We are equipping a lunar lander to dig, sample and look at the soil beside it. We need a manipulator arm that folds against the lander for launch and works beside it after landing.

1. Build two arms a year. This is premium flight hardware: reliability and mass come before cost.
2. Mount on the lander's upright wall, 6 mm thick, with four M5 bolts on 42 x 34 mm put in from inside, and two 4 mm dowels 42 mm apart. The mount is 0.7 m above the ground. Beside it are 250 x 150 mm for electronics. Upright faces higher up can take launch supports.
3. Reach soil 1.3 m out from the wall, and sweep 75 degrees to either side.
4. Dig a trench 250 mm deep, pulling with 55 N at the digging edge. Lift 0.26 kg of soil at a time.
5. Press a sampler into the soil with 55 N, take at least 1.5 cm³, and push it out again at an instrument's inlet.
6. Carry and aim our optical block (600 g, 152 x 70 x 58 mm, four M3 feet on 162 x 56 mm) and two 24 mm cameras (40 g each, 60 mm apart).
7. Turn every axis at 2 degrees a second or faster. Hold position without power.
8. Folded, stand no taller than 1 m, electronics included.
9. Weigh no more than 5.5 kg without the instruments.
10. Run from 27 V and draw no more than 50 W.
11. Survive launch vibration of 0.04 g²/Hz, then work in vacuum and abrasive dust from -100 to 60 °C.
12. Keep samples free of paint and foreign coatings.
13. Go on the lander as a finished, tested arm. Tests on Earth may support its weight from above.

## Design

## What the soil asks of each joint

The arm weighs little on the Moon, so digging sets the sizes. With the lip 0.9 m out and 0.8 m below the shoulder, the two are 1.2 m apart, which is the longest lever that the pull can have there.

| Axis | Load | Needs, N m | Reducer, rated / peak, N m |
|---|---|---|---|
| Azimuth | 55 N x 27 mm offset | 1.5 | 10 / 36 |
| Shoulder | 55 N x 1.2 m | 66 | 31 / 70 |
| Elbow | 55 N x 0.94 m | 52 | 31 / 70 |
| Wrist | 55 N x 0.18 m | 9.9 | 10 / 36 |

Digging is brief, so shoulder and elbow may work between rated and peak torque. Two actuator sizes follow. The small one would fail at the shoulder, and the large one would add 60 g of reducer at the wrist for nothing.

## Folding 1.6 m into less than 1 m

Soil 1.3 m from the wall is about 1.4 m from the shoulder. A single boom of that length breaks the 1 m limit, so the arm has two links, 680 and 760 mm between axes, and a wrist. The wrist lets the scoop curl and the sampler stand upright at any distance.

The forearm folds beside the upper arm, with 58 mm between their planes. The wrist's output faces back across that step, so the scoop's middle lies within 1 mm of the upper arm's plane. Digging therefore hardly twists the upper tube.

## One kind of joint, with its motor in the tube

| Choice | For | Against | Verdict |
|---|---|---|---|
| Motor on the joint's axis | fewer gears | 48 mm of motor and head stand out along the axis; needs a brake | no |
| Motor in the tube, worm, strain wave | narrow; should hold without power | worm friction | chosen; the azimuth, which has no tube, gets a can |
| 40 mm tubes | 2.4 times as stiff | 0.1 kg more; would cover the link's screws, 18.6 mm from its axis | no |
| 30 x 1 mm tubes | light; take the 22 mm motor | bend visibly | chosen |

A planetary head, a 28-tooth worm wheel and a 100:1 strain wave set give 10,640:1 in the small size and 15,120:1 in the large. At 3 degrees a second, the large motor turns at 7,560 rpm. At 18 mN m an ampere and an estimated 29 % efficiency, 0.9 A gives 0.018 x 0.9 x 15,120 x 0.29 = 71 N m.

The worm's lead angle is 4.8 degrees, so it locks at a friction of 0.08. Below that, the motor's detent has to hold. The mesh has 0.12 mm of play. Behind the last stage, the shoulder's share of it moves the lip by only 0.14 mm at full stretch.

## Bearings, links and overload

Each output runs in two thin angular-contact bearings, back to back round the reducer's cup. The azimuth pair is the hardest worked, because the shoulder's moment tilts it. Its effective span is 8.5 + 46 x tan 30° = 35 mm, so 66 N m puts 1.9 kN on each bearing.

Worms hide the load from the motor's current. Strain gauges on the tube fittings measure it instead, and the controller stops the drives at 66 N m, or 34 at the wrist. At 66 N m a tube carries 66,000 / 639 = 103 MPa, apart from the peaks at its pin holes, and the worst M3 link screw 0.9 kN.

## Scoop and sampler on one wrist

The scoop is welded from 1 mm titanium, with a 3 mm backing plate that takes the digging moment to three screws and a dowel. The sampling tube points straight out from the wrist's axis, so pressing it in hardly loads the wrist. With a 12.5 mm bore and a 16 mm stroke it takes 1.96 cm³. A small gear motor's screw drives the plunger, and two PTFE scrapers keep grit out. Scoop and tube have only titanium's own anodic oxide.

## Holding the folded arm through launch

Two bolts draw the forearm into stands with 2.4 kN each, until shape-memory breakers part them. A stud on the tool sits in a catch on the base and turns out of it.

The two seats are 244 mm apart along the forearm. An arm 100 K colder than the lander shrinks by 0.56 mm between them. Two rigid cones would resist with about 14 kN. So the lower seat is a cone that holds every way, and the upper is a ridge whose stand has two thin blades that give along the forearm.

## Materials and processes at two arms a year

No piece repays a mould or a die; the worm wheel's hob is the one special cutter. Nearly everything is cut from stock, and milled inside corners are rounded for the cutter.

| Pieces | Material | Process |
|---|---|---|
| Base, turret, brackets, worm housings, clamps, stands, tool frame | aluminium 7075-T6 | milled |
| Barrels, output hubs | titanium grade 2 | turned, drilled |
| Worm / wheel | stainless 420 / phosphor bronze | turned, hardened, ground / hobbed |
| Input shafts, cup clamps, spacers | stainless 303 | turned |
| Link tubes | aluminium 6061-T6 | sawn, drilled, bonded and pinned |
| Scoop | titanium grade 2 | cut, rolled, welded |
| Instrument plate | aluminium 6061-T6 | laser-cut, drilled |
| Control box | aluminium 6061-T6 | milled |

Titanium round the main bearings shrinks nearly as steel does, so their preload survives the cold. The small bearings' aluminium seats are bored 0.02 to 0.03 mm larger instead.

Motors, reducers, bearings, seals, heaters, gauges, connectors and bolt breakers are bought.

## Cables, heat and electronics

Cables run outside the tubes under tape bands with steel straps. There are free loops at shoulder and elbow, and loose turns round the wrist. Motor leads leave the tubes on the side, where digging doesn't stretch the wall. Each joint has a 5 W heater to keep grease and sensor above -40 °C. Three boards sit in a box on the lander's wall.

## Assembly and service

Each actuator is built and tested alone. The input hangs 6 mm low while the round cup enters its ring; the sensor housing then lifts the wave generator into the cup. Link screws go in before a tube blocks the driver. Tubes are bonded in a jig, then base, turret, upper arm, forearm, tool and instruments are joined. The finished arm takes four bolts from inside the wall, and the stands are shimmed to it.

The sensor housing has its own screws and dowel, so taking off an end cap doesn't disturb the joint's zero.

## Check against the brief

| Need | Verdict |
|---|---|
| Two a year, premium | processes suit it; not costed |
| Mount | met: four tapped M5 on 42 x 34 mm and two 4 mm dowels 42 mm apart; the control box takes 213 x 106 mm with its plugs and mirror cube, of 250 x 150 |
| Reach and sweep | met: 1.62 m from shoulder to lip; 90 degrees each way |
| Trench 250 mm deep | met in reach: with the lip 0.9 m out from the shoulder, the wrist is 1.25 m from it, and can be 1.44; below about 120 mm the trench must be wider than the scoop, because the wrist goes in too |
| 55 N digging | met for a level pull on the trench's floor: 55 x 1.05 = 58 N m; missed where the lever passes 66 / 55 = 1.2 m, with about 40 N left at full stretch, so the controller keeps full pulls level and lightens steeper ones, which takes more strokes |
| 0.26 kg of soil | weight met: under 1 N m at the shoulder on the Moon; filling not shown: the scoop holds about 190 cm³ level with its sides, which takes soil of 260 / 190 = 1.4 g/cm³; if loose soil is lighter and doesn't heap, the scoop must grow |
| 55 N pressing, 1.5 cm³ | sample met: 1.96 cm³, and the plunger's stroke ends flush with the tube's mouth, to push it out; pressing met nearer in, but 1.2 m out from the shoulder it takes 55 x 1.2 = 66 N m, less about 4 that the arm's own weight bears on the Moon; 62 N m leaves only 4 under the stop, so the far end is to be tested |
| Instruments | met: plate on the forearm, with M3 holes on 162 x 56 mm and the cameras 60 mm apart; azimuth, shoulder and elbow aim it |
| 2 degrees a second | met: 3, and 4 at the wrist |
| Hold without power | to be tested with worms in vacuum grease |
| Folded height 1 m | met: about 0.88 m, with the cables below the box |
| 5.5 kg without instruments | estimated 5.5 kg, so there is no margin; to be weighed |
| 27 V, 50 W | only with power shared: all heaters take 31 W, and two large joints at peak need about 26 W at their motors' shafts alone, so the controller then rests the heaters of joints and sampler, 23 W, and slows both joints from 3 to 2 degrees a second; 31 - 23 + 26 x 2 / 3 = 25 W leaves 25 W for the motors' losses, electronics and instruments, which is to be measured; a bolt breaker takes 27 x 0.9 = 24 W, so the two must fire one after the other, with the same heaters resting |
| Vibration, vacuum, dust, cold | to be tested; the folded arm's resonances, and their loads on stands and catch, have to be worked out first |
| Clean samples | met for coatings: scoop, tube and plunger have only their own oxides; wear from the PTFE scrapers, and from the epoxy on the scoop's screws, is to be tested |
| Finished arm, Earth tests | met; the stretched arm needs its weight supported |

The weak spots stay open. The tubes let the lip give by an estimated 65 mm under 55 N, and the controller corrects for it from the gauges. Beyond 10 degrees of azimuth to one side, the base's wing is in the arm's way, so the controller keeps the shoulder under 150 degrees there; a trench 250 mm deep takes 137.

The shoulder drive restricts digging far out, and leaves little in hand for pressing there. A pull of 55 N in any direction at full stretch is missed: it takes 55 x 1.62 = 89 N m, and the reducer's peak is 70. A larger reducer has to be worked out together with its housing, its motor's gearing, the load on the azimuth's bearings and the mass, for which 5.5 kg has no room. The model doesn't have it, and the buyer has yet to say whether about 40 N at full stretch would do.

design.py (build123d, millimetres) builds the pieces and their assembly, and ends with product, the parts list, where each made piece names the folder of its shop programs. Its other words: bodies: what moves as one, the first standing still; joins: how the copies of a body hold; joints: a tree, each at 0 in the pose drawn; stops: copies that meet at the end of a range; couples: gears, screws, belts and cables; cables: drawn only; order: each copy with the way it comes from, and how far; show: about six seconds of the product at work; stands: false if it is held, hung or bolted down; mounted: what a wall, door or bench holds; part_of: the larger machine; digs: goes into the ground; yearly: how many are made in a year; spec: the ratings, loads, sizes and flows of such a product; drives: what moves each axis; tools: tool points with their payload; tolerances: datums, sizes and fits that matter, by piece. Part 1 of 4:

FILE: design.py
"""It stands as on the Moon: upright, with the lander toward +x."""

from functools import cache
from math import acos, asin, atan2, cos, degrees, hypot, pi, radians, sin, sqrt, tan

from build123d import *


# ---- Skeleton ----
SHOULDER_HEIGHT = 222  # above the control box's plugs
LEAN = 31  # stowed upper arm, from upright toward the lander
FOLD = 7.5  # stowed forearm, from the upper arm
UPPER_ARM, FOREARM = 680, 760  # between the axes, along the tubes
SIDE_STEP = 58  # from the upper arm's plane to the forearm's
AZIMUTH_Y, AZIMUTH_DROP = 26, 43  # azimuth axis beside the upper arm's plane; its output face under the shoulder axis
RANGES = {"azimuth": (-90, 90), "shoulder": (0, 175), "elbow": (0, 180), "wrist": (-150, 180)}
# Over the base's wing, from 10 degrees of azimuth on, the controller keeps the shoulder under 150; a trench 250 deep takes 137

# ---- Screws and fits ----
PITCH = {2: 0.4, 2.5: 0.45, 3: 0.5, 4: 0.7, 5: 0.8}
TAP_DRILL = {2: 1.6, 2.5: 2.05, 3: 2.5, 4: 3.3, 5: 4.2}
CLEAR = {2: 2.4, 2.5: 2.9, 3: 3.4, 4: 4.5, 5: 5.5}
HEAD = {2: 3.8, 2.5: 4.5, 3: 5.5, 4: 7, 5: 8.5}  # ISO 4762
KEY = {2: 1.5, 2.5: 2, 3: 2.5, 4: 3, 5: 4}
SUNK_HEAD = 2.24  # ISO 10642, in diameters
LEAD_IN, EDGE, EDGE_BREAK = 0.4, 0.2, 0.3  # chamfers; the last is milled, and not drawn, along the long edges of base bracket and control box
PILOT_PLAY = 0.04
FINE_PITCH = 0.5  # every thread is torqued and then staked with epoxy; bearing seats are H7, journals h5

# ---- Actuator ----
# The output turns about z, the worm lies along x in z = 0
OFFSET = 20  # worm and tube beside the joint's axis
MODULE, TEETH, PRESSURE, BACKLASH = 1, 28, 20, 0.12
WORM_D, WORM_LENGTH, WORM_SHANK = 11.9, 16, 9.2  # pitch diameter, thread, shank
LEAD_ANGLE = degrees(asin(MODULE / WORM_D))  # under 5 degrees: it locks itself at a friction of 0.08, and below that the motor's detent holds it
WORM_LEAD = pi * MODULE / cos(radians(LEAD_ANGLE))
WHEEL_D = TEETH * WORM_LEAD / pi
WHEEL_FACE, WHEEL_HUB, WHEEL_LENGTH, WHEEL_OUTSIDE = 6, 10.6, 7, 30.5
WORM_BORE, WORM_FAR, WORM_NEAR, WORM_PLAY = 15, -12, 26, 0.15  # the inner faces of its two bearings
TONGUE, TONGUE_LENGTH = 2.4, 6
B688, B685 = (8, 16, 5), (5, 11, 5)  # bore, outside, width
SHOULDER_BORE, COLD_PLAY = 14, 0.02  # behind a 688's outer ring; what its aluminium seat shrinks by in a cold soak
SEAT_688 = B688[1] + COLD_PLAY

HOUSING_FLATS, HOUSING_HALF, HOUSING_BACK = 46, 13, 29.5  # octagon, half height, back of the worm's boss
HOUSING_FILLET = 5.5
WHEEL_ROOM, WHEEL_ROOM_TOP = 31, WHEEL_LENGTH / 2
SIDE_POCKETS, SIDE_POCKET, TOP_POCKET = (0, 180, 270), (17, 6, 48), (14, 8, 200, 5.5)  # they lighten the housing, and the sensor housing shuts those at the sides: radius, width, arc, floor
NECK_X, NECK_WIDTH, NECK_LENGTH = 33, 40, 11
LINK_FLANGE, LINK_HOLES, LINK_CORNER, LINK_PILOT, LINK_PILOT_HEIGHT = (40, 31), (32, 19), 3.5, 26, 1.5  # four M3
LINK_DOWEL, LINK_DOWEL_AT, DOWEL_SEAT, DOWEL_PLAY = 2, (-17, 0), 4.5, 0.1
MOTOR_FLANGE, MOTOR_SPIGOT = 4, 2

WAVE_RATIO, SPLINE_Z, WAVE_HOLE, SPLINE_SCREW, SPLINE_THROUGH, CUP_BOSS_HEIGHT = 100, 15, 3.5, 14, 10, 3
WAVE_BORE, WAVE_Z, WAVE_TOP, WAVE_END = 6, 15.5, 21, 25.5  # both sizes of generator are ordered with this hub, which points into the cup
SINK = WAVE_TOP - SPLINE_Z  # the generator waits so much lower while the cup goes into its ring
BALL_D, BARREL_WEB, RELIEF, SEAT_LEAD_IN = 3, 2.5, 1.1, (0.5, 0.6)
SEAL_WIDTH, SQUEEZE = 2, 0.3  # seals and bushes are drawn free
NOTCH, NOTCH_DEPTH = 3, 0.7  # for the face spanner
HUB_LIP, CUP_GAP, CUP_STEP = 1, 0.8, 0.7
OUTPUT_PLATE, OUTPUT_DOWEL, PILOT_HEIGHT = 5.5, 3, 5
FOOT_FLANGE_D, FOOT_FLANGE, FOOT_PCD = 72, 4, 64  # on the azimuth barrel


class Size:
    """An actuator round one size of strain wave cup set, with the heights and diameters that follow."""

    def __init__(self, **sizes):
        vars(self).update(sizes)
        bore, outside, width = self.bearing
        self.spline_top, self.cup_end = SPLINE_Z + self.spline_width, SPLINE_Z + self.cup_length
        self.web_top = self.spline_top + BARREL_WEB
        self.lower_bearing = self.web_top + self.spacer
        self.upper_bearing = self.lower_bearing + width + self.spacer
        self.nut_z = self.upper_bearing + width
        self.barrel_top = self.nut_z + self.nut
        self.output_z = self.barrel_top + 1
        self.inner_land, self.outer_land, self.retainer_thread = bore + 3, outside - 3.4, outside + 1  # the lands bear on one ring only
        self.seal, self.seal_z = (bore + 4, bore + 8), self.barrel_top - SEAL_WIDTH - SQUEEZE
        self.relief = (self.nut_z - 0.9, self.nut_z - 0.9 + RELIEF)
        self.hub_floor, self.clamp_z = self.cup_end + CUP_GAP, self.cup_end - CUP_BOSS_HEIGHT - self.clamp_ring
        self.rod_top = self.output_z + PILOT_HEIGHT - 0.8
        self.ratio = self.gearhead * TEETH * WAVE_RATIO


# Size 14 for azimuth and wrist; size 17 for shoulder and elbow, which bear the digging force at the arm's length.
# cup_room is the bore, and its length from the ring, that the set's maker asks for round the oval cup
LIGHT = Size(prefix="", spline_d=50, spline_width=6, spline_screws=(44, 6, 30), wave_pd=35.56, wave_hub=14.6, wave_room=37, cup_length=24.5, cup_boss=23, cup_bore=11, cup_pcd=17, cup_screw=4,
             cup_room=(38, 17.1), clamp_ring=2, bearing=(40, 52, 7), balls=40, spacer=1.5, nut=3.5, barrel_d=56, rim_z=4, output_pcd=30, output_screws=6, gearhead=3.8, rated=10, peak=36)
HEAVY = Size(prefix="Heavy", spline_d=60, spline_width=6.5, spline_screws=(54, 12, 0), wave_pd=43.18, wave_hub=18, wave_room=45, cup_length=26.5, cup_boss=27.2, cup_bore=10, cup_pcd=19, cup_screw=5,
             cup_room=(46, 19), clamp_ring=3, bearing=(50, 62, 6), balls=36, spacer=3.5, nut=4, barrel_d=65, rim_z=6, output_pcd=38, output_screws=8, gearhead=5.4, rated=31, peak=70)
JOINTS, SIZES, SPEEDS = list(RANGES), (LIGHT, HEAVY, HEAVY, LIGHT), (3, 3, 3, 4)  # degrees a second

SHAFT_BORE, SHAFT_ENDS, SHAFT_COLLAR, SHAFT_PLAY, SHAFT_FLAT, SHAFT_FLAT_WIDTH = 3.6, (-10, 27.5), 1, 0.1, 0.3, 3
PARALLEL_KEY, KEY_SEAT, KEYWAY = (2, 6), 1.2, 1  # DIN 6885
CIRCLIP = (5.7, 0.7, 0.8, 2.7, 1.3)  # DIN 471, size 6: groove, thickness, slot, lug, width
ROD_D, ROD_END, ROD_FLAT, ROD_FLAT_LENGTH, ROD_HOLE, GLUE_FIT = 3, -13.5, 1, 3.5, 3.1, 0.03  # a flat at each end, 1 from the axis
WHEEL_HOLES = (16.5, 6, 3.5)  # circle, count, diameter

CAP_D, CAP_Z, CAP_PLATE, CAP_PCD, CAP_TURN = 45, -24, 2, 39, 60
SENSOR_BOSS, SENSOR_SPIGOT_Z, CARRIER_ROOM, CARRIER_ROOM_TOP, BOARD_ROOM, BOARD_Z = 19, -9, 23, -10.5, 35, -17.8
SENSOR_PCD, SENSOR_HEAD_ROOM, SENSOR_DOWEL, SENSOR_DOWEL_SEAT = 38, 4.4, (2, 6), 3.5  # the sensor housing's own screws and dowel keep the joint's zero when the cap comes off
SENSOR_BOARD, SENSOR_BOARD_PCD, SENSOR_PLUGS = (34, 1), 28, ((5, -1), (7, 8.5))  # the mouths of its two plugs face +x
SENSOR_FLAT, SENSOR_SOCKET_Z, LEAD_NOTCH, LEAD_NOTCH_ANGLE = 20.9, -20, 3, 30
CARRIER_D, CARRIER_Z, STRIKER_R, SWITCH_ANGLE = 19, (-16, -11.1), 7.5, 180
OVERTRAVEL = 8  # from a range's end to its magnet's middle. The switch trips 8 to 12 degrees before that, so by the end; from there the joint only creeps, at a tenth of its torque
SENSOR_MAGNET, STRIKER = (6, 2), (2, 2)

MOTOR_D, GEARHEAD_LENGTH, MOTOR_LENGTH, MOTOR_BOSS, MOTOR_PCD, MOTOR_SHAFT = 22, 16, 32, 12, 17, (4, 12)
HEATER, CUT_OUT = (0.3, 26), (6, 3.5, 1)  # film and width; its thermal cut-out lies on the motor's back
MOTOR_X = NECK_X + MOTOR_FLANGE

# ---- Links ----
TUBE_D, TUBE_WALL, GLUE_GAP = 30, 1, 0.1
FITTING_FLANGE, FITTING_SHOULDER, FITTING_END, FITTING_BORE = 3.5, 22, 52, 24
TUBE_START = MOTOR_X + FITTING_SHOULDER  # from a joint's axis
TUBE_PIN, TUBE_PIN_AT = (2, 3), 10
GAUGE, GAUGE_AT = (0.3, 7), 5  # a strain gauge bridge round the fitting's neck at shoulder, elbow and wrist
CAN_D, CAN_LENGTH, CAN_END, CAN_STEP, CAN_FLAT, CAN_SOCKET_Z = 26.5, 60, 1.5, (13, 49.5), 10.5, 54.5
LEAD_AT, LEAD_SIDE = 126, -90  # from a joint's axis; on the side, where digging doesn't stretch the tube's wall
# Round nano connectors: every socket has a flange with two M2, and takes its crimped contacts once the lead is through the wall
LEAD_HOLE, LEAD_BODY, LEAD_FLANGE, LEAD_SCREWS, LEAD_NOSE = 6.2, (6, 3), (16, 8, 1), 12, (6, 2, 6)  # nose: thread, from, to
LEAD_PLUG, LEAD_OUTLET = (7.5, 12), (7, 10.5)  # diameter and length; the angled plug's outlet
LEAD_SADDLE, LEAD_SEAT, LEAD_CLIP_AT = (-9.5, 37, 12), 19, (33, 3)  # from, to, width; its top, from the tube's axis; the clip's screw
LEAD_CLIP = (4, 6, 0.5, 5.5, 2)  # P-clip: bore, width, thickness, reach, screw
POWER_LEAD, SIGNAL_LEAD, THIN_LEAD, GAUGE_LEAD = 4, 3, 2, 1.5
UPPER_BANDS, FOREARM_BANDS = (79, 213, 316, 429, 612), (110, 294, 447, 591, 706)  # from the link's root
FOREARM_BAND_TURNS = (50, 0, 0, 0, 90)  # the cables pass beside the upper lock, and turn toward the wrist's barrel
BAND_WIDTH, BAND_THICK, UPPER_BUNDLE, FOREARM_BUNDLE = 14, 0.8, (12, 10.5), (16, 5.7)  # bundle: centre, radius
STRAP = (4.6, 0.25)  # a steel strap round the middle of each band: width, thickness

TURRET_WIDTH, TURRET_CHEEK, CHEEK_TOP, TURRET_FILLET = 50, 2.5, -25, 5.5
BRACKET_D, BRACKET_X, BRACKET_WALL, BRACKET_CHEEK = 50, 40, 6, 2.5
TUBE_RISE = SIDE_STEP - HEAVY.output_z  # forearm's axis above the elbow's output face

CLAMP_D, CLAMP_GAP, CLAMP_EAR, CLAMP_SCREW, CLAMP_END, CLAMP_WIDTH, CLAMP_FILLET = 34, 1, 4.5, 21.5, 25.5, 12, 2.6
SADDLES_AT, SADDLE_WIDTH, SADDLE_HEIGHT, SADDLE_HOLES, SADDLE_HOLES_AT = (89, 237), 18, CLAMP_D / 2, (10, 8.5), 8.75
REST_AT, REST_WIDTH, REST_WING, REST_PAD = 272, 24, (70, 7, 11), (8, 7)  # wing: reach, underside, top
LUG_AT, LUG_WIDTH, LUG_ARMS, LUG_THICK = 333, 22, (46, 62), 9
CLAMPS_AT, CLAMP_PIN, CLAMP_PIN_AT = (*SADDLES_AT, REST_AT, LUG_AT), (3, 6), 5.5  # a pin through the tube's wall places each clamp

# ---- Instruments ----
OPTICS_AT, OPTICS_TILT, OPTICS = (48, 8), -17, (152, 70, 58)
OPTICS_FEET, OPTICS_FOOT, OPTICS_HOOD = (162, 56), 4, (28, 14)
PLATE_THICK, PLATE_RIB, PLATE_FLARE, PLATE_TAIL, PLATE_TAIL_START = 4, 10, (30, 70), 19, 190
PLATE_WINDOWS = ((-74, -30, -27, 27), (-22, 24, -27, 27), (32, 74, -27, 1), (88, 105, -14, 14))  # x from, to; y from, to
CAMERA, CAMERA_AT, CAMERA_BASE, CAMERA_LENS, CAMERA_HOLES = (24, 24, 24), 101, 60, (16, 12), 16

# ---- Launch locks ----
# Two notched bolts draw the forearm into stands on the lander with 2.4 kN each, until shape-memory breakers part them. The lower seat is a cone, and takes load every way;
# the upper is a ridge on two blades, which give way as the arm shrinks. The tool hooks into a catch on the base, and turns out of it. Seats, stands
LOCK_BOSS, LOCK_TIP, LOCK_MOUTH = 14, 8.5, 13  # across the cone or ridge, its tip, and the stand's seat; the flanks lie at 45 degrees
LOCK_POST, LOCK_CONE_AT = 27, (38, -4)  # the ridge's tip, from the tube's axis; the cone's tip, on the lug
LOCK_BOLT, LOCK_NOTCH, LOCK_STUB, LOCK_GRIP, LOCK_STROKE = 4, 2.6, 7, 18, 6
BREAKER, BREAKER_NOSE = (13, 24), (8, 0.75, 4)  # nose: thread, pitch, length
STAND_WIDTH, STAND_SEAT, STAND_REACH, STAND_WALL, STAND_FLOOR, STAND_FOOT, STAND_SLOT = 20, (25, 6), 48, 2.5, 2, 5, (7, 1.25)  # seat: length and back; slot under the ridge
STAND_BLADE, STAND_WINDOW, STAND_KEY_DEPTH = 1.5, 55, 11  # the upper stand's blades, the end of the window between them, and the key's hole into it
STAND_BOLTS, STAND_DOWEL, STAND_DOWELS, STAND_KEY_HOLE, SHIM = (-1, 44.5), 3, (7, 24), 9, 1  # along its foot
STUD, STUD_HEAD, STUD_THREAD, STUD_AT = (4, 10), (7, 3), (3, 7), (11, 23)  # a shoulder screw in the sampler's far side
CATCH_BLADE, CATCH_MOUTH, CATCH_COLLAR = 6, 7, (5, 8, 2.45)  # disc springs press the stud's collar into the slot's bevel with 420 N; collar: tip, outside, length
DISC, DISC_PAIRS = (8, 4.2, 0.4, 0.2), 3  # DIN 2093 A 8: outside, bore, thickness, dish
CATCH_FINGER, CATCH_GRIP, CATCH_FOOT, CATCH_SCREWS, CATCH_DROP, UNHOOKED = 4.5, 8, (4, 12), (-20, -27.5), 14, -20  # grip and release in degrees of the wrist

# ---- Tool, about the wrist's axis ----
FRAME_THICK, FRAME_WALL, FRAME_FLOOR, FRAME_CORNER = 27, 2, 2.5, 3.2
FRAME_BOSS, FRAME_NOSE_WALL, FRAME_BACK, FRAME_RIB_X, FRAME_WINDOW, FRAME_WINDOWS_AT = 21, 6, 44, -30, 13, (24, 44)
FRAME_CLIP_AT = (12, 8)  # the screw of the sampler cable's clip: from the wall's end, and up it
FLOOR_WINDOWS = ((13, (-69, 20)), (22, (-46, 14)))  # diameter, centre
SCOOP_AT, SCOOP_TURN = (-125, 36.5), 10  # centre of its curved back; its root from upright
SCOOP_R, SCOOP_BEND, SCOOP_LIP, SCOOP_ROOT, SCOOP_WIDTH, SCOOP_SHEET = 38, 147, 51, 31, 64, 1
SCOOP_HOLLOW, SCOOP_RIM, SCOOP_BEVEL, SCOOP_LAND = 17, 2, 20, 0.3
SCOOP_SEAT_AT, BACKING = 19, (24, SCOOP_WIDTH - 2 * (SCOOP_RIM + SCOOP_SHEET), 3)
SCOOP_SCREWS, SCOOP_DOWEL, SCOOP_DOWEL_AT = [(-8, k * 7.5) for k in (-1, 0, 1)], 3, (6, 0)  # the screws stand where digging pulls, and a driver passes the lip
SAMPLER_ANGLE, SAMPLER_START = -48, 22
SAMPLER_BODY, SAMPLER_FLANGE, SAMPLER_FOOT, SAMPLER_FOOT_HOLES, SAMPLER_CORNER = (31, 22, 72), (44, 27), 3, (37, 16), 2.5
NOSE_PLATE, NOSE_HOLES, NOSE_THREAD, NOSE_RELIEF = 4, (24, 15), 16, 15.2
SAMPLE_TUBE, SAMPLE_COLLAR = (15, 12.5, 47), (18, 2)
SAMPLER_COVER, SAMPLER_COVER_AT, SAMPLER_COVER_HOLES = (27, 40, 1), 51, (21, 20)
SPINDLE_MOTOR, SPINDLE_MOTOR_Z, SPINDLE_MOTOR_PCD, SPINDLE, SAMPLER_WEB = (16, 30), 40, 12, (4, 28), 2.5
MOTOR_ROOM, PLUNGER_ROOM, SPINDLE_BOSS, LEAD_HOLE_Z = 17, 17, 7, 8.5
STROKE, PLUNGER_Z, PLUNGER_D, PLUNGER_NUT, PLUNGER_CROWN, GUIDE_PIN = 16, 46, 12, (10, 8), 4, (3, 8)
SCRAPER, SCRAPER_LANDS = (9.8, 1.5), (1, 30)  # two rings carry the plunger clear of the bore and keep grit out: groove, width; from the crown

# ---- Base, about the azimuth axis on the shelf's top ----
SHELF_DROP, SHELF, SHELF_FLOOR, SHELF_RIM, SHELF_CORNER = 48, 6, 2.5, 3, 7
WING, BEAM, WALL_X, WALL, WALL_HEIGHT, GUSSET = (46, -83), (-17, 57), 104, 6, 67, 3
SKIRT, SKIRT_DEPTH, BASE_FILLET = (73, 77), 20, 8.5
GUSSET_START, GUSSET_SLOPE, APRON_DEPTH, APRON_SLOPE, APRON_RETURN = 6, (43, 88), 60, (-74, -26), 16
BASE_HOLES, BASE_HOLES_Z, BASE_DOWEL = (42, 34), -43, 4  # four M5, tapped: the bolts come through the lander's wall, so the finished arm goes on as one
LANDER_WALL = 6
CLIP_AT, CLIP_BORE, CLIP_WIDTH, CLIP_THICK = (52, -13), 14, 10, 1

# ---- Control box: z stands off the lander's wall ----
BOX_AT, BOX, BOX_WALL, BOX_RIB, BOX_RIM, BOX_CORNER, LID = (-40, -112.5), (96, 175, 48.5), 2, 6, 3, 6.5, 1.5
BOX_FLANGE, BOX_FLANGE_THICK, BOX_BOLT_PITCH = 10, 3, 48
BOARD, BOARD_CORNER, BOARD_AT, BOARD_HOLES, BOARD_LEDGE, STANDOFF = (78, 130, 1.6), 4, 15, (68, 120), 8, 12
PLUG_WAYS, PEG, PEG_INSET = (38, 18, 28), 1.65, 2.4  # JST PUD headers
# Micro-D, size 37, to MIL-DTL-83513: rear body, flange, shell and jackposts
SOCKET_BODY, SOCKET_FLANGE, SOCKET_SHELL, SOCKET_SCREWS = (6.86, 27.94, 8), (7.8, 37.7, 2.4), (6.35, 27.9, 4.7), 32.13
SOCKET_PITCH, SOCKET_Z, SOCKET_CUT, SOCKET_CORNER, PLUG = 26, 26, (7.3, 28.4), 1.1, (9, 27.9, 19.6)
JACKPOST, INLET_NUT = (3.2, SOCKET_SHELL[2], 5, 3.5), (13, 2)  # jackpost, M2: across flats, height, stud, thread
BOX_CAP, CAP_LIP, CUBE, CUBE_AT = 0.8, 10, 15, (-30, -10)
BOX_HEATER, BOX_HEATER_Y, THERMOSTAT, HEATER_PLUG_AT = (70, 24, 0.3), -67, (10, 3.5), (26, -56)  # its plug is on the power board
INLETS_AT, INLET_Z, INLET = (56, 33), 29, (10, 0.75)
INLET_PLUGS = ((18, 52, 3.5), (30, 29, 2.5))  # the mouths of the power board's side-entry headers, which face -y

UP, DOWN = (Align.CENTER, Align.CENTER, Align.MIN), (Align.CENTER, Align.CENTER, Align.MAX)


# ---- Helpers ----
def chamfered(corners):
    """Points of a closed outline; a third number at a corner is its chamfer."""
    points = []
    for before, (u, v, *cut), after in zip(corners[-1:] + corners[:-1], corners, corners[1:] + corners[:1]):
        for p in (before, after) if cut else ():
            share = cut[0] / hypot(p[0] - u, p[1] - v)
            points.append((u + (p[0] - u) * share, v + (p[1] - v) * share))
        points += [] if cut else [(u, v)]
    return points


def half_section(corners):
    """The sketch of a turned piece, from (diameter, z[, chamfer])."""
    with BuildSketch(Plane.XZ) as sketch:
        with BuildLine():
            Polyline(chamfered([(d / 2, *rest) for d, *rest in corners]), close=True)
        make_face()
    return sketch.sketch


def ring_section(bore, outside, low, high, edge=EDGE):
    return [(bore, low, edge), (outside, low, edge), (outside, high, edge), (bore, high, edge)]


def polar(r, angle):
    return r * cos(radians(angle)), r * sin(radians(angle))


def circle_of(pcd, count, start=0):
    return [polar(pcd / 2, start + k * 360 / count) for k in range(count)]


def grid_of(pitches, centre=(0, 0)):
    return [(centre[0] + i * pitches[0] / 2, centre[1] + j * pitches[1] / 2) for i, j in ((1, 1), (-1, 1), (-1, -1), (1, -1))]


def frame(origin, x, z):
    return Plane(origin, x, z).location


def flat_point(place, *point):
    return tuple((place * Pos(*point)).position)[:2]


def near(shapes, *points):
    return [min(shapes, key=lambda s: (s.center() - Vector(p)).length) for p in points]


def drill_depth(d, depth):
    return depth + 2.5 * PITCH[d]


@cache
def tapped(d, depth):
    """The room of a blind tapped hole that goes down from z = 0."""
    with BuildPart() as room:
        Cylinder(d / 2, depth, align=DOWN)
        Cylinder(TAP_DRILL[d] / 2, drill_depth(d, depth), align=DOWN)
    return room.part


@cache
def bored(d, depth, lead_in=0):
    """The room of a plain hole that goes down from z = 0."""
    with BuildPart() as room:
        Cylinder(d / 2, depth, align=DOWN)
        if lead_in:
            Cone(d / 2, d / 2 + lead_in, lead_in, align=DOWN)
    return room.part


@cache
def reamed(d, depth):
    """The room of a blind hole for a dowel that goes in by depth."""
    with BuildPart() as room:
        Cylinder(d / 2, depth + 1, align=DOWN)
        Cylinder(d / 2 - 0.1, depth + 1.6, align=DOWN)
    return room.part


@cache
def link_flange():
    with BuildSketch() as sketch:
        RectangleRounded(*LINK_FLANGE, LINK_CORNER)
        with Locations(grid_of(LINK_HOLES)):
            Circle(CLEAR[3] / 2, mode=Mode.SUBTRACT)
        with Locations(LINK_DOWEL_AT):
            Circle((LINK_DOWEL + DOWEL_PLAY) / 2, mode=Mode.SUBTRACT)
    return sketch.sketch


def output_screws(size):
    return circle_of(size.output_pcd, size.output_screws, 180 / size.output_screws)


@cache
def output_holes(size):
    """What a piece on a joint's output has: pilot, screws and a dowel."""
    with BuildSketch() as sketch:
        Circle(size.cup_bore / 2)
        with Locations(output_screws(size)):
            Circle(CLEAR[4] / 2)
        with Locations((size.output_pcd / 2, 0)):
            Circle((OUTPUT_DOWEL + DOWEL_PLAY) / 2)
    return sketch.sketch


def arc_slot(r, width, span, middle):
    with BuildSketch() as slot:
        with BuildLine(mode=Mode.PRIVATE) as path:
            CenterArc((0, 0), r, middle - span / 2, span)
        SlotArc(path.edge(), width)
    return slot.sketch


# ---- Actuator ----
WORM_AXIS = frame((0, OFFSET, 0), (0, -1, 0), (1, 0, 0))  # z along the worm, x toward the wheel
NECK = WORM_AXIS * Pos(0, 0, NECK_X)
SENSOR_HOLES, SENSOR_DOWEL_AT, SENSOR_TAP, NECK_TAP = circle_of(SENSOR_PCD, 4, 45), (0, CAP_PCD / 2), 4, 7.5
UPPER_SEAT, WAVE_FLOOR = WHEEL_LENGTH / 2 + B688[2], WAVE_Z - SINK - SHAFT_PLAY
LOWER_BEARING = -WHEEL_LENGTH / 2 - SHAFT_COLLAR - B688[2]
WORM_POCKET = WORM_FAR - B685[2]


def spline_holes(size):
    return circle_of(*size.spline_screws)


def spline_tap(size):
    return SPLINE_SCREW - BARREL_WEB - size.spline_width + 1.5


def hole_over_worm(size):
    """This hole of the ring's is drilled on into the worm's bore, so that no skin is left to flake off; its screw shuts it"""
    return min((p for p in spline_holes(size) if p[0] > WORM_FAR), key=lambda p: abs(p[1] - OFFSET))


def cup_holes(size):
    return circle_of(size.cup_pcd, 6, 30)


def make_worm_housing(size=LIGHT):
    r, corner, rim_r = HOUSING_FLATS / 2, HOUSING_FLATS / 2 * tan(radians(22.5)), size.barrel_d / 2
    step, heel = NECK_X - NECK_LENGTH - (NECK_WIDTH - HOUSING_BACK), (NECK_X, NECK_X - r - corner)
    with BuildSketch() as plan:
        Polygon(heel, (NECK_X, NECK_WIDTH), (NECK_X - NECK_LENGTH, NECK_WIDTH), (step, HOUSING_BACK), (HOUSING_BACK - 2 * r, HOUSING_BACK), (-r, r), (-r, -corner), (-corner, -r), (corner, -r), align=None)
    with BuildSketch() as rim:
        add(plan.sketch)
        if rim_r > HOUSING_BACK:  # the worm's boss lies inside the wider rim
            Rectangle(2 * NECK_X, 4 * NECK_WIDTH, align=(Align.MIN, Align.CENTER), mode=Mode.INTERSECT)
        Circle(rim_r)
        Polygon((0, 0), polar(rim_r, degrees(atan2(heel[1], heel[0]) - acos(rim_r / hypot(*heel)))), heel, align=None)
        fillet([v for v in rim.vertices() if abs(hypot(v.X, v.Y) - rim_r) < 1e-3 and v.Y > 1 or (Vector(v) - Vector(step, HOUSING_BACK)).length < 1e-3], HOUSING_FILLET)
    with BuildPart() as housing:
        with BuildSketch(Plane.XY.offset(-HOUSING_HALF)) as octagon:
            add(plan.sketch)
            fillet(near(octagon.vertices(), (step, HOUSING_BACK)), HOUSING_FILLET)
            add(rim.sketch, mode=Mode.INTERSECT)
        extrude(amount=2 * HOUSING_HALF)
        extrude(Pos(0, 0, size.rim_z) * rim.sketch, HOUSING_HALF - size.rim_z, dir=(0, 0, 1))
        revolve(half_section([(0, HOUSING_HALF), (size.spline_d - PILOT_PLAY, HOUSING_HALF), (size.spline_d - PILOT_PLAY, SPLINE_Z, LEAD_IN), (0, SPLINE_Z)]), Axis.Z)
        revolve(half_section([(0, -HOUSING_HALF), (WHEEL_ROOM + 2 * LEAD_IN, -HOUSING_HALF), (WHEEL_ROOM, LEAD_IN - HOUSING_HALF), (WHEEL_ROOM, WHEEL_ROOM_TOP), (SEAT_688, WHEEL_ROOM_TOP, LEAD_IN),
                              (SEAT_688, UPPER_SEAT), (SHOULDER_BORE, UPPER_SEAT), (SHOULDER_BORE, WAVE_FLOOR), (size.wave_room, WAVE_FLOOR), (size.wave_room, SPLINE_Z), (0, SPLINE_Z)]), Axis.Z, mode=Mode.SUBTRACT)
        for middle in SIDE_POCKETS:
            extrude(Pos(0, 0, -HOUSING_HALF) * arc_slot(*SIDE_POCKET, middle), HOUSING_HALF + WHEEL_ROOM_TOP, dir=(0, 0, 1), mode=Mode.SUBTRACT)
        extrude(Pos(0, 0, TOP_POCKET[3]) * arc_slot(*TOP_POCKET[:3], -90), SPLINE_Z, dir=(0, 0, 1), mode=Mode.SUBTRACT)
        with Locations(NECK):
            add(bored(SEAT_688, NECK_X - WORM_NEAR + 1, LEAD_IN), mode=Mode.SUBTRACT)
            add(bored(WORM_BORE, NECK_X - WORM_FAR), mode=Mode.SUBTRACT)
            add(bored(B685[1] + GLUE_FIT, NECK_X - WORM_POCKET), mode=Mode.SUBTRACT)
            add(bored(B685[1] - 2, NECK_X - WORM_POCKET + 1), mode=Mode.SUBTRACT)
            with Locations(grid_of(LINK_HOLES)):
                add(tapped(3, NECK_TAP), mode=Mode.SUBTRACT)
            with Locations(LINK_DOWEL_AT):
                add(reamed(LINK_DOWEL, DOWEL_SEAT), mode=Mode.SUBTRACT)
        with Locations([(*p, SPLINE_Z) for p in spline_holes(size)]):
            add(tapped(3, spline_tap(size)), mode=Mode.SUBTRACT)
        with Locations((*hole_over_worm(size), SPLINE_Z)):
            add(bored(TAP_DRILL[3], SPLINE_THROUGH), mode=Mode.SUBTRACT)
        with Locations([Location((*p, -HOUSING_HALF), (180, 0, 0)) for p in SENSOR_HOLES]):
            add(tapped(2, SENSOR_TAP), mode=Mode.SUBTRACT)
        with Locations(Location((*SENSOR_DOWEL_AT, -HOUSING_HALF), (180, 0, 0))):
            add(reamed(SENSOR_DOWEL[0], SENSOR_DOWEL[1] - SENSOR_DOWEL_SEAT), mode=Mode.SUBTRACT)
    return housing.part


FOOT_FLANGE_TOP = LIGHT.output_z + AZIMUTH_DROP - SHELF_DROP - SHELF
FOOT_HOLES, FOOT_DOWEL_AT = circle_of(FOOT_PCD, 6, 30), (FOOT_PCD / 2, 0)


def barrel_section(size, flange):
    """The azimuth's barrel has a flange, and above it is the pilot for the shelf."""
    d, top, seat, screw = size.barrel_d, size.barrel_top, size.bearing[1], size.retainer_thread
    low, (groove, thread) = FOOT_FLANGE_TOP - FOOT_FLANGE, size.relief
    outside = [(d, low), (FOOT_FLANGE_D, low, EDGE), (FOOT_FLANGE_D, FOOT_FLANGE_TOP, EDGE), (d - PILOT_PLAY, FOOT_FLANGE_TOP), (d - PILOT_PLAY, top, LEAD_IN)]
    return [(size.spline_d, HOUSING_HALF + 0.2, LEAD_IN), (d, HOUSING_HALF + 0.2, EDGE), *(outside if flange else [(d, top, LEAD_IN)]),
            (screw, top, EDGE), (screw, thread), (screw + 0.2, thread), (screw + 0.2, groove), (seat + SEAT_LEAD_IN[0], groove), (seat, groove - SEAT_LEAD_IN[1]),
            (seat, size.web_top), (size.cup_room[0], size.web_top), (size.cup_room[0], size.spline_top), (size.spline_d, size.spline_top)]


def make_barrel(size=LIGHT, flange=False):
    with BuildPart() as barrel:
        revolve(half_section(barrel_section(size, flange)), Axis.Z)
        with Locations([(*p, size.web_top) for p in spline_holes(size)]):
            add(bored(CLEAR[3], BARREL_WEB, (3 * SUNK_HEAD - CLEAR[3]) / 2), mode=Mode.SUBTRACT)
        if flange:
            with Locations([(*p, FOOT_FLANGE_TOP) for p in (*FOOT_HOLES, FOOT_DOWEL_AT)]):
                add(bored(3, FOOT_FLANGE), mode=Mode.SUBTRACT)
    return barrel.part


def make_azimuth_barrel():
    return make_barrel(flange=True)


def hub_section(size):
    d, (groove, thread), (room, length), low = size.bearing[0], size.relief, size.cup_room, size.lower_bearing - HUB_LIP
    step = size.spline_top + length
    return [(room, low, EDGE), (size.inner_land, low, EDGE), (size.inner_land, size.lower_bearing), (d, size.lower_bearing), (d, groove), (d - 0.8, groove), (d - 0.8, thread), (d, thread),
            (d, size.output_z, LEAD_IN), (size.cup_bore, size.output_z), (size.cup_bore, size.cup_end, LEAD_IN), (room - 2 * CUP_STEP, size.cup_end), (room - 2 * CUP_STEP, step + CUP_STEP), (room, step)]


def make_output_hub(size=LIGHT):
    plate = size.output_z - size.cup_end
    with BuildPart() as hub:
        revolve(half_section(hub_section(size)), Axis.Z)
        with BuildSketch(Plane.XY.offset(size.cup_end)):  # room for the cup's diaphragm
            Circle(size.cup_room[0] / 2 - CUP_STEP)
            Circle(size.cup_boss / 2, mode=Mode.SUBTRACT)
        extrude(amount=CUP_GAP, mode=Mode.SUBTRACT)
        with Locations((0, 0, size.output_z)):
            with Locations(output_screws(size)):
                add(bored(4, plate), mode=Mode.SUBTRACT)
            with Locations(cup_holes(size)):
                add(bored(size.cup_screw, plate), mode=Mode.SUBTRACT)
            with Locations((size.output_pcd / 2, 0)):
                add(bored(OUTPUT_DOWEL, plate), mode=Mode.SUBTRACT)
    return hub.part


def notched_ring(size, section):
    with BuildPart() as ring:
        revolve(half_section(section), Axis.Z)
        with Locations((0, 0, size.barrel_top)):
            Box(size.barrel_d, NOTCH, NOTCH_DEPTH, align=DOWN, mode=Mode.SUBTRACT)
    return ring.part


def ring_nut_section(size):
    return [(size.bearing[0], size.nut_z), (size.seal[0], size.nut_z, EDGE), (size.seal[0], size.barrel_top, LEAD_IN), (size.bearing[0], size.barrel_top, EDGE)]


def retainer_section(size):
    low, top, (bore, outside) = size.nut_z, size.barrel_top, size.seal
    return [(size.outer_land, low), (size.retainer_thread, low, LEAD_IN), (size.retainer_thread, top, LEAD_IN), (outside, top, EDGE), (outside, size.seal_z),
            (bore + 1, size.seal_z), (bore + 1, low + 0.4), (size.outer_land, low + 0.4)]


def make_ring_nut(size=LIGHT):
    return notched_ring(size, ring_nut_section(size))


def make_retainer(size=LIGHT):
    return notched_ring(size, retainer_section(size))


def turned(section):
    with BuildPart() as piece:
        revolve(half_section(section), Axis.Z)
    return piece.part


# A joint's spacers are ground together to one width, so its matched bearings get the preload that is ground into them
def inner_spacer_section(size):
    return ring_section(size.bearing[0] + 0.1, size.inner_land, 0, size.spacer)


def outer_spacer_section(size):
    return ring_section(size.outer_land, size.bearing[1] - 0.1, 0, size.spacer)


def make_inner_spacer(size=LIGHT):
    return turned(inner_spacer_section(size))


def make_outer_spacer(size=LIGHT):
    return turned(outer_spacer_section(size))


def cup_clamp_section(size):
    """Its stem centres the cup, the hub and the next link; the sensor rod goes in to the end of its bore."""
    stem, ring, low, end = size.cup_bore - PILOT_PLAY / 2, size.cup_boss + 1.5, size.clamp_z, size.output_z + PILOT_HEIGHT
    return [(ROD_HOLE, low, LEAD_IN), (ring, low, EDGE), (ring, low + size.clamp_ring, LEAD_IN), (stem, low + size.clamp_ring), (stem, end, LEAD_IN), (0, end), (0, size.rod_top), (ROD_HOLE, size.rod_top)]


def rod_screw_way(size):
    """A set screw on the rod's flat clocks it; the clamp is fitted with this screw away from the dowel."""
    return frame((size.cup_bore / 2, 0, size.rod_top - ROD_FLAT_LENGTH / 2), (0, 0, 1), (1, 0, 0))


def make_cup_clamp(size=LIGHT):
    with BuildPart() as clamp:
        revolve(half_section(cup_clamp_section(size)), Axis.Z)
        with Locations([(*p, size.clamp_z + size.clamp_ring) for p in cup_holes(size)]):
            add(bored(CLEAR[size.cup_screw], size.clamp_ring), mode=Mode.SUBTRACT)
        with Locations(rod_screw_way(size)):
            add(bored(2, size.cup_bore / 2), mode=Mode.SUBTRACT)
    return clamp.part


def make_sensor_rod(size=LIGHT):
    with BuildPart() as rod:
        with BuildSketch(Plane.XY.offset(ROD_END)):
            Circle(ROD_D / 2)
        extrude(amount=size.rod_top - ROD_END)
        with Locations((ROD_FLAT, 0, ROD_END), (ROD_FLAT, 0, size.rod_top - ROD_FLAT_LENGTH)):
            Box(ROD_D, ROD_D, ROD_FLAT_LENGTH, align=(Align.MIN, Align.CENTER, Align.MIN), mode=Mode.SUBTRACT)
    return rod.part


SET_SCREW_Z = (WAVE_TOP + WAVE_END) / 2


def input_shaft_section():
    """Its collar carries the wheel, and lies on the lower bearing; it slides in the upper one."""
    (low, high), d, collar, (floor, _, slot, *_) = SHAFT_ENDS, B688[0], -WHEEL_LENGTH / 2, CIRCLIP
    return [(SHAFT_BORE, low), (d, low, LEAD_IN), (d, collar - SHAFT_COLLAR), (WHEEL_HUB, collar - SHAFT_COLLAR), (WHEEL_HUB, collar), (d, collar), (d, WAVE_Z, LEAD_IN), (WAVE_BORE, WAVE_Z),
            (WAVE_BORE, WAVE_END), (floor, WAVE_END), (floor, WAVE_END + slot), (WAVE_BORE, WAVE_END + slot), (WAVE_BORE, high, LEAD_IN), (SHAFT_BORE, high)]


def make_input_shaft():
    with BuildPart() as shaft:
        revolve(half_section(input_shaft_section()), Axis.Z)
        with BuildSketch(Plane.YZ.offset(B688[0] / 2 - KEY_SEAT)):
            SlotOverall(PARALLEL_KEY[1], PARALLEL_KEY[0], rotation=90)
        extrude(amount=KEY_SEAT, mode=Mode.SUBTRACT)
        with Locations((0, 0, SET_SCREW_Z)):
            with PolarLocations(WAVE_BORE / 2, 2, 0, 90, endpoint=True):  # flats for the set screws
                Box(2 * SHAFT_FLAT, WAVE_BORE, SHAFT_FLAT_WIDTH, mode=Mode.SUBTRACT)
    return shaft.part


THROAT = WORM_D / 2 - MODULE  # the rim is hollowed to this radius about the worm's axis


def wheel_section():
    face, end = WHEEL_FACE / 2, WHEEL_LENGTH / 2
    return [(B688[0], -end, LEAD_IN), (WHEEL_HUB, -end, EDGE), (WHEEL_HUB, -face), (WHEEL_OUTSIDE, -face), (WHEEL_OUTSIDE, face), (WHEEL_HUB, face), (WHEEL_HUB, end, EDGE), (B688[0], end, LEAD_IN)]


def wheel_flank(z, side, y):
    """Radius and angle of the point on the wheel that the worm's flank touches at the height z, and at y from the worm's axis."""
    r, slope, climb = hypot(y, z), tan(radians(PRESSURE)), WORM_LEAD / (2 * pi)
    along = side * ((WORM_LEAD + BACKLASH) / 4 - (r - WORM_D / 2) * slope) + climb * atan2(z, y)
    contact = (y - OFFSET + WHEEL_D / 2) / (side * slope * y / r + climb * z / r ** 2)
    return hypot(contact, OFFSET - y), degrees(atan2(contact, OFFSET - y) + (along - contact) / (WHEEL_D / 2))


def wheel_gap(z):
    """The gap between two teeth at the height z. It is gashed straight to its root; its flanks wrap round the worm, and touch it along lines."""
    tip, root = sqrt((WORM_D / 2 + MODULE) ** 2 - z * z), WORM_D / 2 + 1.25 * MODULE
    flanks = [[wheel_flank(z, side, y) for y in (THROAT - 0.2, (THROAT + tip) / 2, tip)] for side in (-1, 1)]
    (left, left_root), (right, right_root) = (([polar(*p) for p in flank], polar(OFFSET - root, flank[-1][1])) for flank in flanks)
    with BuildSketch(Plane.XY.offset(z)) as gap:
        with BuildLine():
            ThreePointArc(*left)
            Polyline(left[2], left_root, right_root, right[2])
            ThreePointArc(*right[::-1])
            Line(right[0], left[0])
        make_face()
    return gap.sketch


def make_worm_wheel():
    with BuildPart() as gap:
        loft([wheel_gap(k * (WHEEL_FACE + EDGE) / 4) for k in range(-2, 3)])
    with BuildPart() as wheel:
        revolve(half_section(wheel_section()), Axis.Z)
        Torus(OFFSET, THROAT, mode=Mode.SUBTRACT)
        with PolarLocations(0, TEETH, 180 / TEETH):
            add(gap.part, mode=Mode.SUBTRACT)
        Box(B688[0] / 2 + KEYWAY, PARALLEL_KEY[0], WHEEL_LENGTH, align=(Align.MIN, Align.CENTER, Align.CENTER), mode=Mode.SUBTRACT)
        with Locations(circle_of(*WHEEL_HOLES[:2], 30)):
            Hole(WHEEL_HOLES[2] / 2)
    return wheel.part


WORM_END, WORM_SLOT = WORM_NEAR + B688[2], TONGUE_LENGTH + 0.5
WORM_SLOT_ROOT = frame((WORM_SHANK / 2, 0, WORM_END - WORM_SLOT), (0, 0, 1), (1, 0, 0))
WORM_ROOT, WORM_TIP = WORM_D - 2.5 * MODULE, WORM_D + 2 * MODULE
WORM_GAP = (WORM_LEAD + BACKLASH) / 2 - 2.5 * MODULE * tan(radians(PRESSURE))  # at the root


def worm_section():
    half, ramp, near_face = WORM_LENGTH / 2, (WORM_TIP - WORM_SHANK) / 2, WORM_NEAR - WORM_PLAY
    return [(0, WORM_POCKET), (B685[0], WORM_POCKET, LEAD_IN), (B685[0], WORM_FAR), (B685[0] + 2, WORM_FAR), (B685[0] + 2, -half - 2 * ramp / 3 - 1), (WORM_TIP, ramp - half - 0.5),
            (WORM_TIP, half - ramp + 0.5), (WORM_SHANK, half + 0.5), (WORM_SHANK, near_face), (B688[0] - GLUE_FIT, near_face), (B688[0] - GLUE_FIT, WORM_END, LEAD_IN), (0, WORM_END)]


def make_worm():
    """One start, right-handed; the motor's tongue drives its slot. Hardened, with ground journals; the flanks are polished, not thread-ground"""
    wide = WORM_GAP / 2 + (2.25 * MODULE + 0.2) * tan(radians(PRESSURE))
    with BuildPart() as turn:
        with BuildLine() as path:
            Helix(WORM_LEAD, WORM_LEAD, WORM_D / 2)
        with BuildSketch(Plane.XZ):
            Polygon((WORM_ROOT / 2, -WORM_GAP / 2), (WORM_TIP / 2 + 0.2, -wide), (WORM_TIP / 2 + 0.2, wide), (WORM_ROOT / 2, WORM_GAP / 2), align=None)
        sweep(path=path.line, is_frenet=True)
    with BuildPart() as worm:
        revolve(half_section(worm_section()), Axis.Z)
        for k in range(-3, 3):
            with Locations((0, 0, k * WORM_LEAD)):
                add(turn.part, mode=Mode.SUBTRACT)
        with Locations((0, 0, WORM_END)):
            Box(WORM_TIP, TONGUE + 0.1, WORM_SLOT, align=DOWN, mode=Mode.SUBTRACT)
        with Locations(WORM_SLOT_ROOT):  # drilled round, so that it doesn't crack in the quench
            add(bored(TONGUE + 0.1, WORM_SHANK), mode=Mode.SUBTRACT)
    return worm.part


SENSOR_BOARD_HOLES, SENSOR_BOARD_TAP, CAP_HOLES, CAP_TAP = circle_of(SENSOR_BOARD_PCD, 2, 90), 3.6, circle_of(CAP_PCD, 4, CAP_TURN), 4.6
SENSOR_WAY, LEAD_HOLES = frame((SENSOR_FLAT, 0, SENSOR_SOCKET_Z), (0, 1, 0), (1, 0, 0)), circle_of(LEAD_SCREWS, 2)
NOTCH_WAY = Rot(0, 0, LEAD_NOTCH_ANGLE) * Pos(CAP_D / 2, 0, CAP_Z + LEAD_NOTCH / 2)
LEAD_TAP = 4


def sensor_housing_section():
    top, floor, spigot = LOWER_BEARING + B688[2], LOWER_BEARING - SHAFT_PLAY, WHEEL_ROOM - PILOT_PLAY
    return [(BOARD_ROOM, CAP_Z), (CAP_D, CAP_Z, EDGE), (CAP_D, -HOUSING_HALF, EDGE), (spigot, -HOUSING_HALF), (spigot, SENSOR_SPIGOT_Z, LEAD_IN), (SENSOR_BOSS, SENSOR_SPIGOT_Z),
            (SENSOR_BOSS, top, EDGE), (SEAT_688, top, LEAD_IN), (SEAT_688, floor), (SHOULDER_BORE, floor), (SHOULDER_BORE, CARRIER_ROOM_TOP), (CARRIER_ROOM, CARRIER_ROOM_TOP),
            (CARRIER_ROOM, BOARD_Z), (BOARD_ROOM, BOARD_Z)]


@cache
def socket_holes(wall, tap=None):
    """The room for a lead's socket and its two screws; their holes go through the wall, or are tapped so deep."""
    with BuildPart() as room:
        add(bored(LEAD_HOLE, wall))
        with Locations(LEAD_HOLES):
            add(tapped(2, tap) if tap else bored(2, wall))
    return room.part


def make_sensor_housing():
    with BuildPart() as housing:
        revolve(half_section(sensor_housing_section()), Axis.Z)
        with Locations([(*p, BOARD_Z) for p in SENSOR_HOLES]):
            Cylinder(CLEAR[2] / 2, -HOUSING_HALF - BOARD_Z, align=UP, mode=Mode.SUBTRACT)
            add(bored(SENSOR_HEAD_ROOM, BOARD_Z - CAP_Z), mode=Mode.SUBTRACT)
        with Locations((*SENSOR_DOWEL_AT, -HOUSING_HALF)):
            add(reamed(SENSOR_DOWEL[0], SENSOR_DOWEL_SEAT), mode=Mode.SUBTRACT)
        for points, z, depth in ((SENSOR_BOARD_HOLES, BOARD_Z, SENSOR_BOARD_TAP), (CAP_HOLES, CAP_Z, CAP_TAP)):
            with Locations([Location((*p, z), (180, 0, 0)) for p in points]):
                add(tapped(2, depth), mode=Mode.SUBTRACT)
        with Locations(SENSOR_WAY):
            Box(CAP_D, CAP_D, CAP_D, align=UP, mode=Mode.SUBTRACT)
            add(socket_holes(SENSOR_FLAT - BOARD_ROOM / 2 + 2), mode=Mode.SUBTRACT)
        with Locations(NOTCH_WAY):  # the cap holds the split bush of the strain gauge's lead in this notch
            Box(CAP_D - CARRIER_ROOM, LEAD_NOTCH, LEAD_NOTCH, mode=Mode.SUBTRACT)
    return housing.part


def make_end_cap():
    with BuildPart() as cap:
        with BuildSketch():
            Circle(CAP_D / 2)
        extrude(amount=CAP_PLATE)
        with Locations([(*p, CAP_PLATE) for p in CAP_HOLES]):
            add(bored(CLEAR[2], CAP_PLATE, (2 * SUNK_HEAD - CLEAR[2]) / 2), mode=Mode.SUBTRACT)
    return cap.part


def carrier_section():
    (low, high), pocket = CARRIER_Z, SENSOR_MAGNET[0] + 0.1
    return [(pocket, low), (CARRIER_D, low, EDGE), (CARRIER_D, high, EDGE), (0, high), (0, low + SENSOR_MAGNET[1]), (pocket, low + SENSOR_MAGNET[1])]


def strikers(j):
    """Where a joint's limit magnets lie, from the rod's flat. The wrist's ends are close together, and one magnet between them marks both."""
    (start, end), drawn = RANGES[JOINTS[j]], degrees(atan2(*flat_point(HOUSINGS[j].inverse() * RODS[j], 1, 0, 0)[::-1]))
    limits = [(start + 360 + end) / 2] if JOINTS[j] == "wrist" else [start - OVERTRAVEL, end + OVERTRAVEL]
    return [polar(STRIKER_R, SWITCH_ANGLE - drawn - limit) for limit in limits]


def make_magnet_carrier(j):
    with BuildPart() as carrier:
        revolve(half_section(carrier_section()), Axis.Z)
        with BuildSketch(Plane.XY.offset(ROD_END)) as socket:  # for the rod's flatted end
            Circle((ROD_D + GLUE_FIT) / 2)
            with Locations((ROD_FLAT + GLUE_FIT / 2, 0)):
                Rectangle(ROD_D, 2 * ROD_D, align=(Align.MIN, Align.CENTER), mode=Mode.SUBTRACT)
            fillet(socket.vertices().group_by(Axis.X)[-1], 0.55)
        extrude(amount=CARRIER_Z[1] - ROD_END, mode=Mode.SUBTRACT)
        with Locations([Location((*p, CARRIER_Z[0]), (180, 0, 0)) for p in strikers(j)]):
            add(bored(STRIKER[0] + 0.1, STRIKER[1]), mode=Mode.SUBTRACT)
    return carrier.part

def make_sensor_board():
    with BuildPart() as board:
        with BuildSketch():
            Circle(SENSOR_BOARD[0] / 2)
            with Locations(SENSOR_BOARD_HOLES):
                Circle(1.1, mode=Mode.SUBTRACT)
        extrude(amount=SENSOR_BOARD[1])
    return board.part


MOTOR_HOLES, MOTOR_HEAD_ROOM, MOTOR_HEAD_SEAT = circle_of(MOTOR_PCD, 3, 90), 4.2, 2.2


def spigot_section():
    bore = SHOULDER_BORE - 1
    return [(bore, -MOTOR_SPIGOT), (B688[1] - PILOT_PLAY, -MOTOR_SPIGOT, 0.3), (B688[1] - PILOT_PLAY, 0), (bore, 0)]


def make_motor_flange():
    """Lies between housing and link; its spigot holds the worm's bearing in."""
    with BuildPart() as flange:
        extrude(link_flange(), MOTOR_FLANGE)
        revolve(half_section(spigot_section()), Axis.Z)
        revolve(half_section([(MOTOR_D + 0.6, MOTOR_FLANGE), (LINK_PILOT - PILOT_PLAY, MOTOR_FLANGE), (LINK_PILOT - PILOT_PLAY, MOTOR_FLANGE + LINK_PILOT_HEIGHT, 0.3),
                              (MOTOR_D + 0.6, MOTOR_FLANGE + LINK_PILOT_HEIGHT)]), Axis.Z)
        Hole(MOTOR_BOSS / 2)
        with Locations([(*p, MOTOR_HEAD_SEAT) for p in MOTOR_HOLES]):
            add(bored(MOTOR_HEAD_ROOM, MOTOR_HEAD_SEAT + MOTOR_SPIGOT), mode=Mode.SUBTRACT)
            Cylinder(CLEAR[2] / 2, MOTOR_FLANGE - MOTOR_HEAD_SEAT, align=UP, mode=Mode.SUBTRACT)
    return flange.part


# ---- Links ----
FITTING_BLANK = round(hypot(*LINK_FLANGE))
FITTING_PINS = [frame((side * TUBE_D / 2, 0, FITTING_SHOULDER + TUBE_PIN_AT), (0, 0, 1), (side, 0, 0)) for side in (1, -1)]


def socket_section():
    """The recess in a link flange's face that takes the pilot."""
    return [(FITTING_BORE, LINK_PILOT_HEIGHT + 0.3), (LINK_PILOT, LINK_PILOT_HEIGHT + 0.3), (LINK_PILOT, 0, LEAD_IN), (FITTING_BLANK, 0), (FITTING_BLANK, FITTING_FLANGE)]


def fitting_section():
    spigot = TUBE_D - 2 * TUBE_WALL - 2 * GLUE_GAP
    return [*socket_section(), (TUBE_D, FITTING_FLANGE), (TUBE_D, FITTING_SHOULDER, EDGE), (spigot, FITTING_SHOULDER), (spigot, FITTING_END, LEAD_IN), (FITTING_BORE, FITTING_END, EDGE)]


def can_section():
    return [*socket_section(), (CAN_D, FITTING_FLANGE), (CAN_D, CAN_LENGTH, LEAD_IN), (0, CAN_LENGTH), (0, CAN_LENGTH - CAN_END), (CAN_STEP[0], CAN_LENGTH - CAN_END), CAN_STEP,
            (FITTING_BORE, CAN_STEP[1])]


def make_tube_fitting():
    with BuildPart() as fitting:
        revolve(half_section(fitting_section()), Axis.Z)
        extrude(link_flange(), FITTING_END, mode=Mode.INTERSECT)
        with Locations(FITTING_PINS):
            add(bored(TUBE_PIN[0], TUBE_D / 2), mode=Mode.SUBTRACT)
    return fitting.part


CAN_WAY, CAN_FLAT_START = frame((0, CAN_FLAT, CAN_SOCKET_Z), (1, 0, 0), (0, 1, 0)), CAN_SOCKET_Z - LEAD_FLANGE[1] / 2 - 0.1


def make_motor_can():
    with BuildPart() as can:
        revolve(half_section(can_section()), Axis.Z)
        extrude(link_flange(), CAN_LENGTH, mode=Mode.INTERSECT)
        with Locations((0, CAN_FLAT, CAN_FLAT_START)):
            Box(CAN_D, CAN_D, CAN_D, align=(Align.CENTER, Align.MIN, Align.MIN), mode=Mode.SUBTRACT)
        with Locations(CAN_WAY):
            add(socket_holes(CAN_FLAT, LEAD_TAP), mode=Mode.SUBTRACT)
    return can.part


UPPER_ENDS, FOREARM_ENDS = (TUBE_START, UPPER_ARM - TUBE_START), (BRACKET_X + FITTING_SHOULDER, FOREARM - TUBE_START)


def tube_pins(ends):
    return [(z, angle, TUBE_PIN[0]) for z in (ends[0] + TUBE_PIN_AT, ends[1] - TUBE_PIN_AT) for angle in (0, 180)]


# A tube's holes are (z, angle, diameter); z runs from the link's root, x toward the lander
UPPER_LEADS, FOREARM_LEADS = ([(z, LEAD_SIDE, LEAD_HOLE) for z in places] for places in ((LEAD_AT, UPPER_ARM - LEAD_AT), (FOREARM - LEAD_AT,)))
CLAMP_HOLES = [(at + CLAMP_PIN_AT, 180, CLAMP_PIN[0]) for at in CLAMPS_AT]
UPPER_HOLES, FOREARM_HOLES = tube_pins(UPPER_ENDS) + UPPER_LEADS, tube_pins(FOREARM_ENDS) + FOREARM_LEADS + CLAMP_HOLES


def on_tube(z, angle, r=TUBE_D / 2):
    return frame((*polar(r, angle), z), (0, 0, 1), (*polar(1, angle), 0))


def link_tube(ends, holes):
    with BuildPart() as tube:
        with BuildSketch(Plane.XY.offset(ends[0])):
            Circle(TUBE_D / 2)
            Circle(TUBE_D / 2 - TUBE_WALL, mode=Mode.SUBTRACT)
        extrude(amount=ends[1] - ends[0])
        for z, angle, d in holes:
            with Locations(on_tube(z, angle)):
                add(bored(d, 3 * TUBE_WALL), mode=Mode.SUBTRACT)
    return tube.part


def make_upper_tube():
    return link_tube(UPPER_ENDS, UPPER_HOLES)


def make_forearm_tube():
    return link_tube(FOREARM_ENDS, FOREARM_HOLES)


def make_lead_saddle():
    """Bonded over a tube's lead hole, it doubles the wall there, and carries the motor's socket and the clip for its cable. The tube runs along x."""
    start, end, width = LEAD_SADDLE
    with BuildPart() as saddle:
        with BuildSketch():
            with Locations(((start + end) / 2, 0)):
                RectangleRounded(end - start, width, 2)
        extrude(amount=-LEAD_SEAT / 2)
        with Locations((0, 0, -LEAD_SEAT)):
            Cylinder(TUBE_D / 2 + GLUE_GAP, 3 * end, rotation=(0, 90, 0), mode=Mode.SUBTRACT)
        add(socket_holes(LEAD_SEAT / 2), mode=Mode.SUBTRACT)
        with Locations(LEAD_CLIP_AT):
            Hole(2 / 2)
    return saddle.part


TURRET_FACE = HEAVY.output_z - AZIMUTH_Y
TURRET_FOOT, TURRET_OUTPUT = Rot(0, 0, 90), frame((0, TURRET_FACE, AZIMUTH_DROP), (1, 0, 0), (0, 1, 0))


def make_turret():
    """Stands on the azimuth's output, and holds the shoulder's."""
    with BuildPart() as turret:
        with BuildSketch():
            Circle(TURRET_WIDTH / 2)
            Rectangle(TURRET_WIDTH, TURRET_WIDTH, align=(Align.CENTER, Align.MIN), mode=Mode.SUBTRACT)
            Rectangle(TURRET_WIDTH, TURRET_FACE, align=(Align.CENTER, Align.MIN))
        extrude(amount=OUTPUT_PLATE)
        with BuildSketch(Plane.XZ):  # cheeks
            Rectangle(TURRET_WIDTH, AZIMUTH_DROP + CHEEK_TOP, align=(Align.CENTER, Align.MIN))
            with Locations((0, OUTPUT_PLATE)):
                RectangleRounded(TURRET_WIDTH - 2 * TURRET_CHEEK, AZIMUTH_DROP, TURRET_FILLET, align=(Align.CENTER, Align.MIN), mode=Mode.SUBTRACT)
        extrude(amount=-TURRET_FACE)
        with BuildSketch(Plane(TURRET_OUTPUT)):
            Circle(TURRET_WIDTH / 2)
            Rectangle(TURRET_WIDTH, AZIMUTH_DROP, align=(Align.CENTER, Align.MIN))
            add(output_holes(HEAVY), mode=Mode.SUBTRACT)
        extrude(amount=OUTPUT_PLATE)
        extrude(TURRET_FOOT * output_holes(LIGHT), OUTPUT_PLATE, mode=Mode.SUBTRACT)
    return turret.part


BRACKET_END = frame((BRACKET_X, 0, TUBE_RISE), (0, 1, 0), (1, 0, 0))
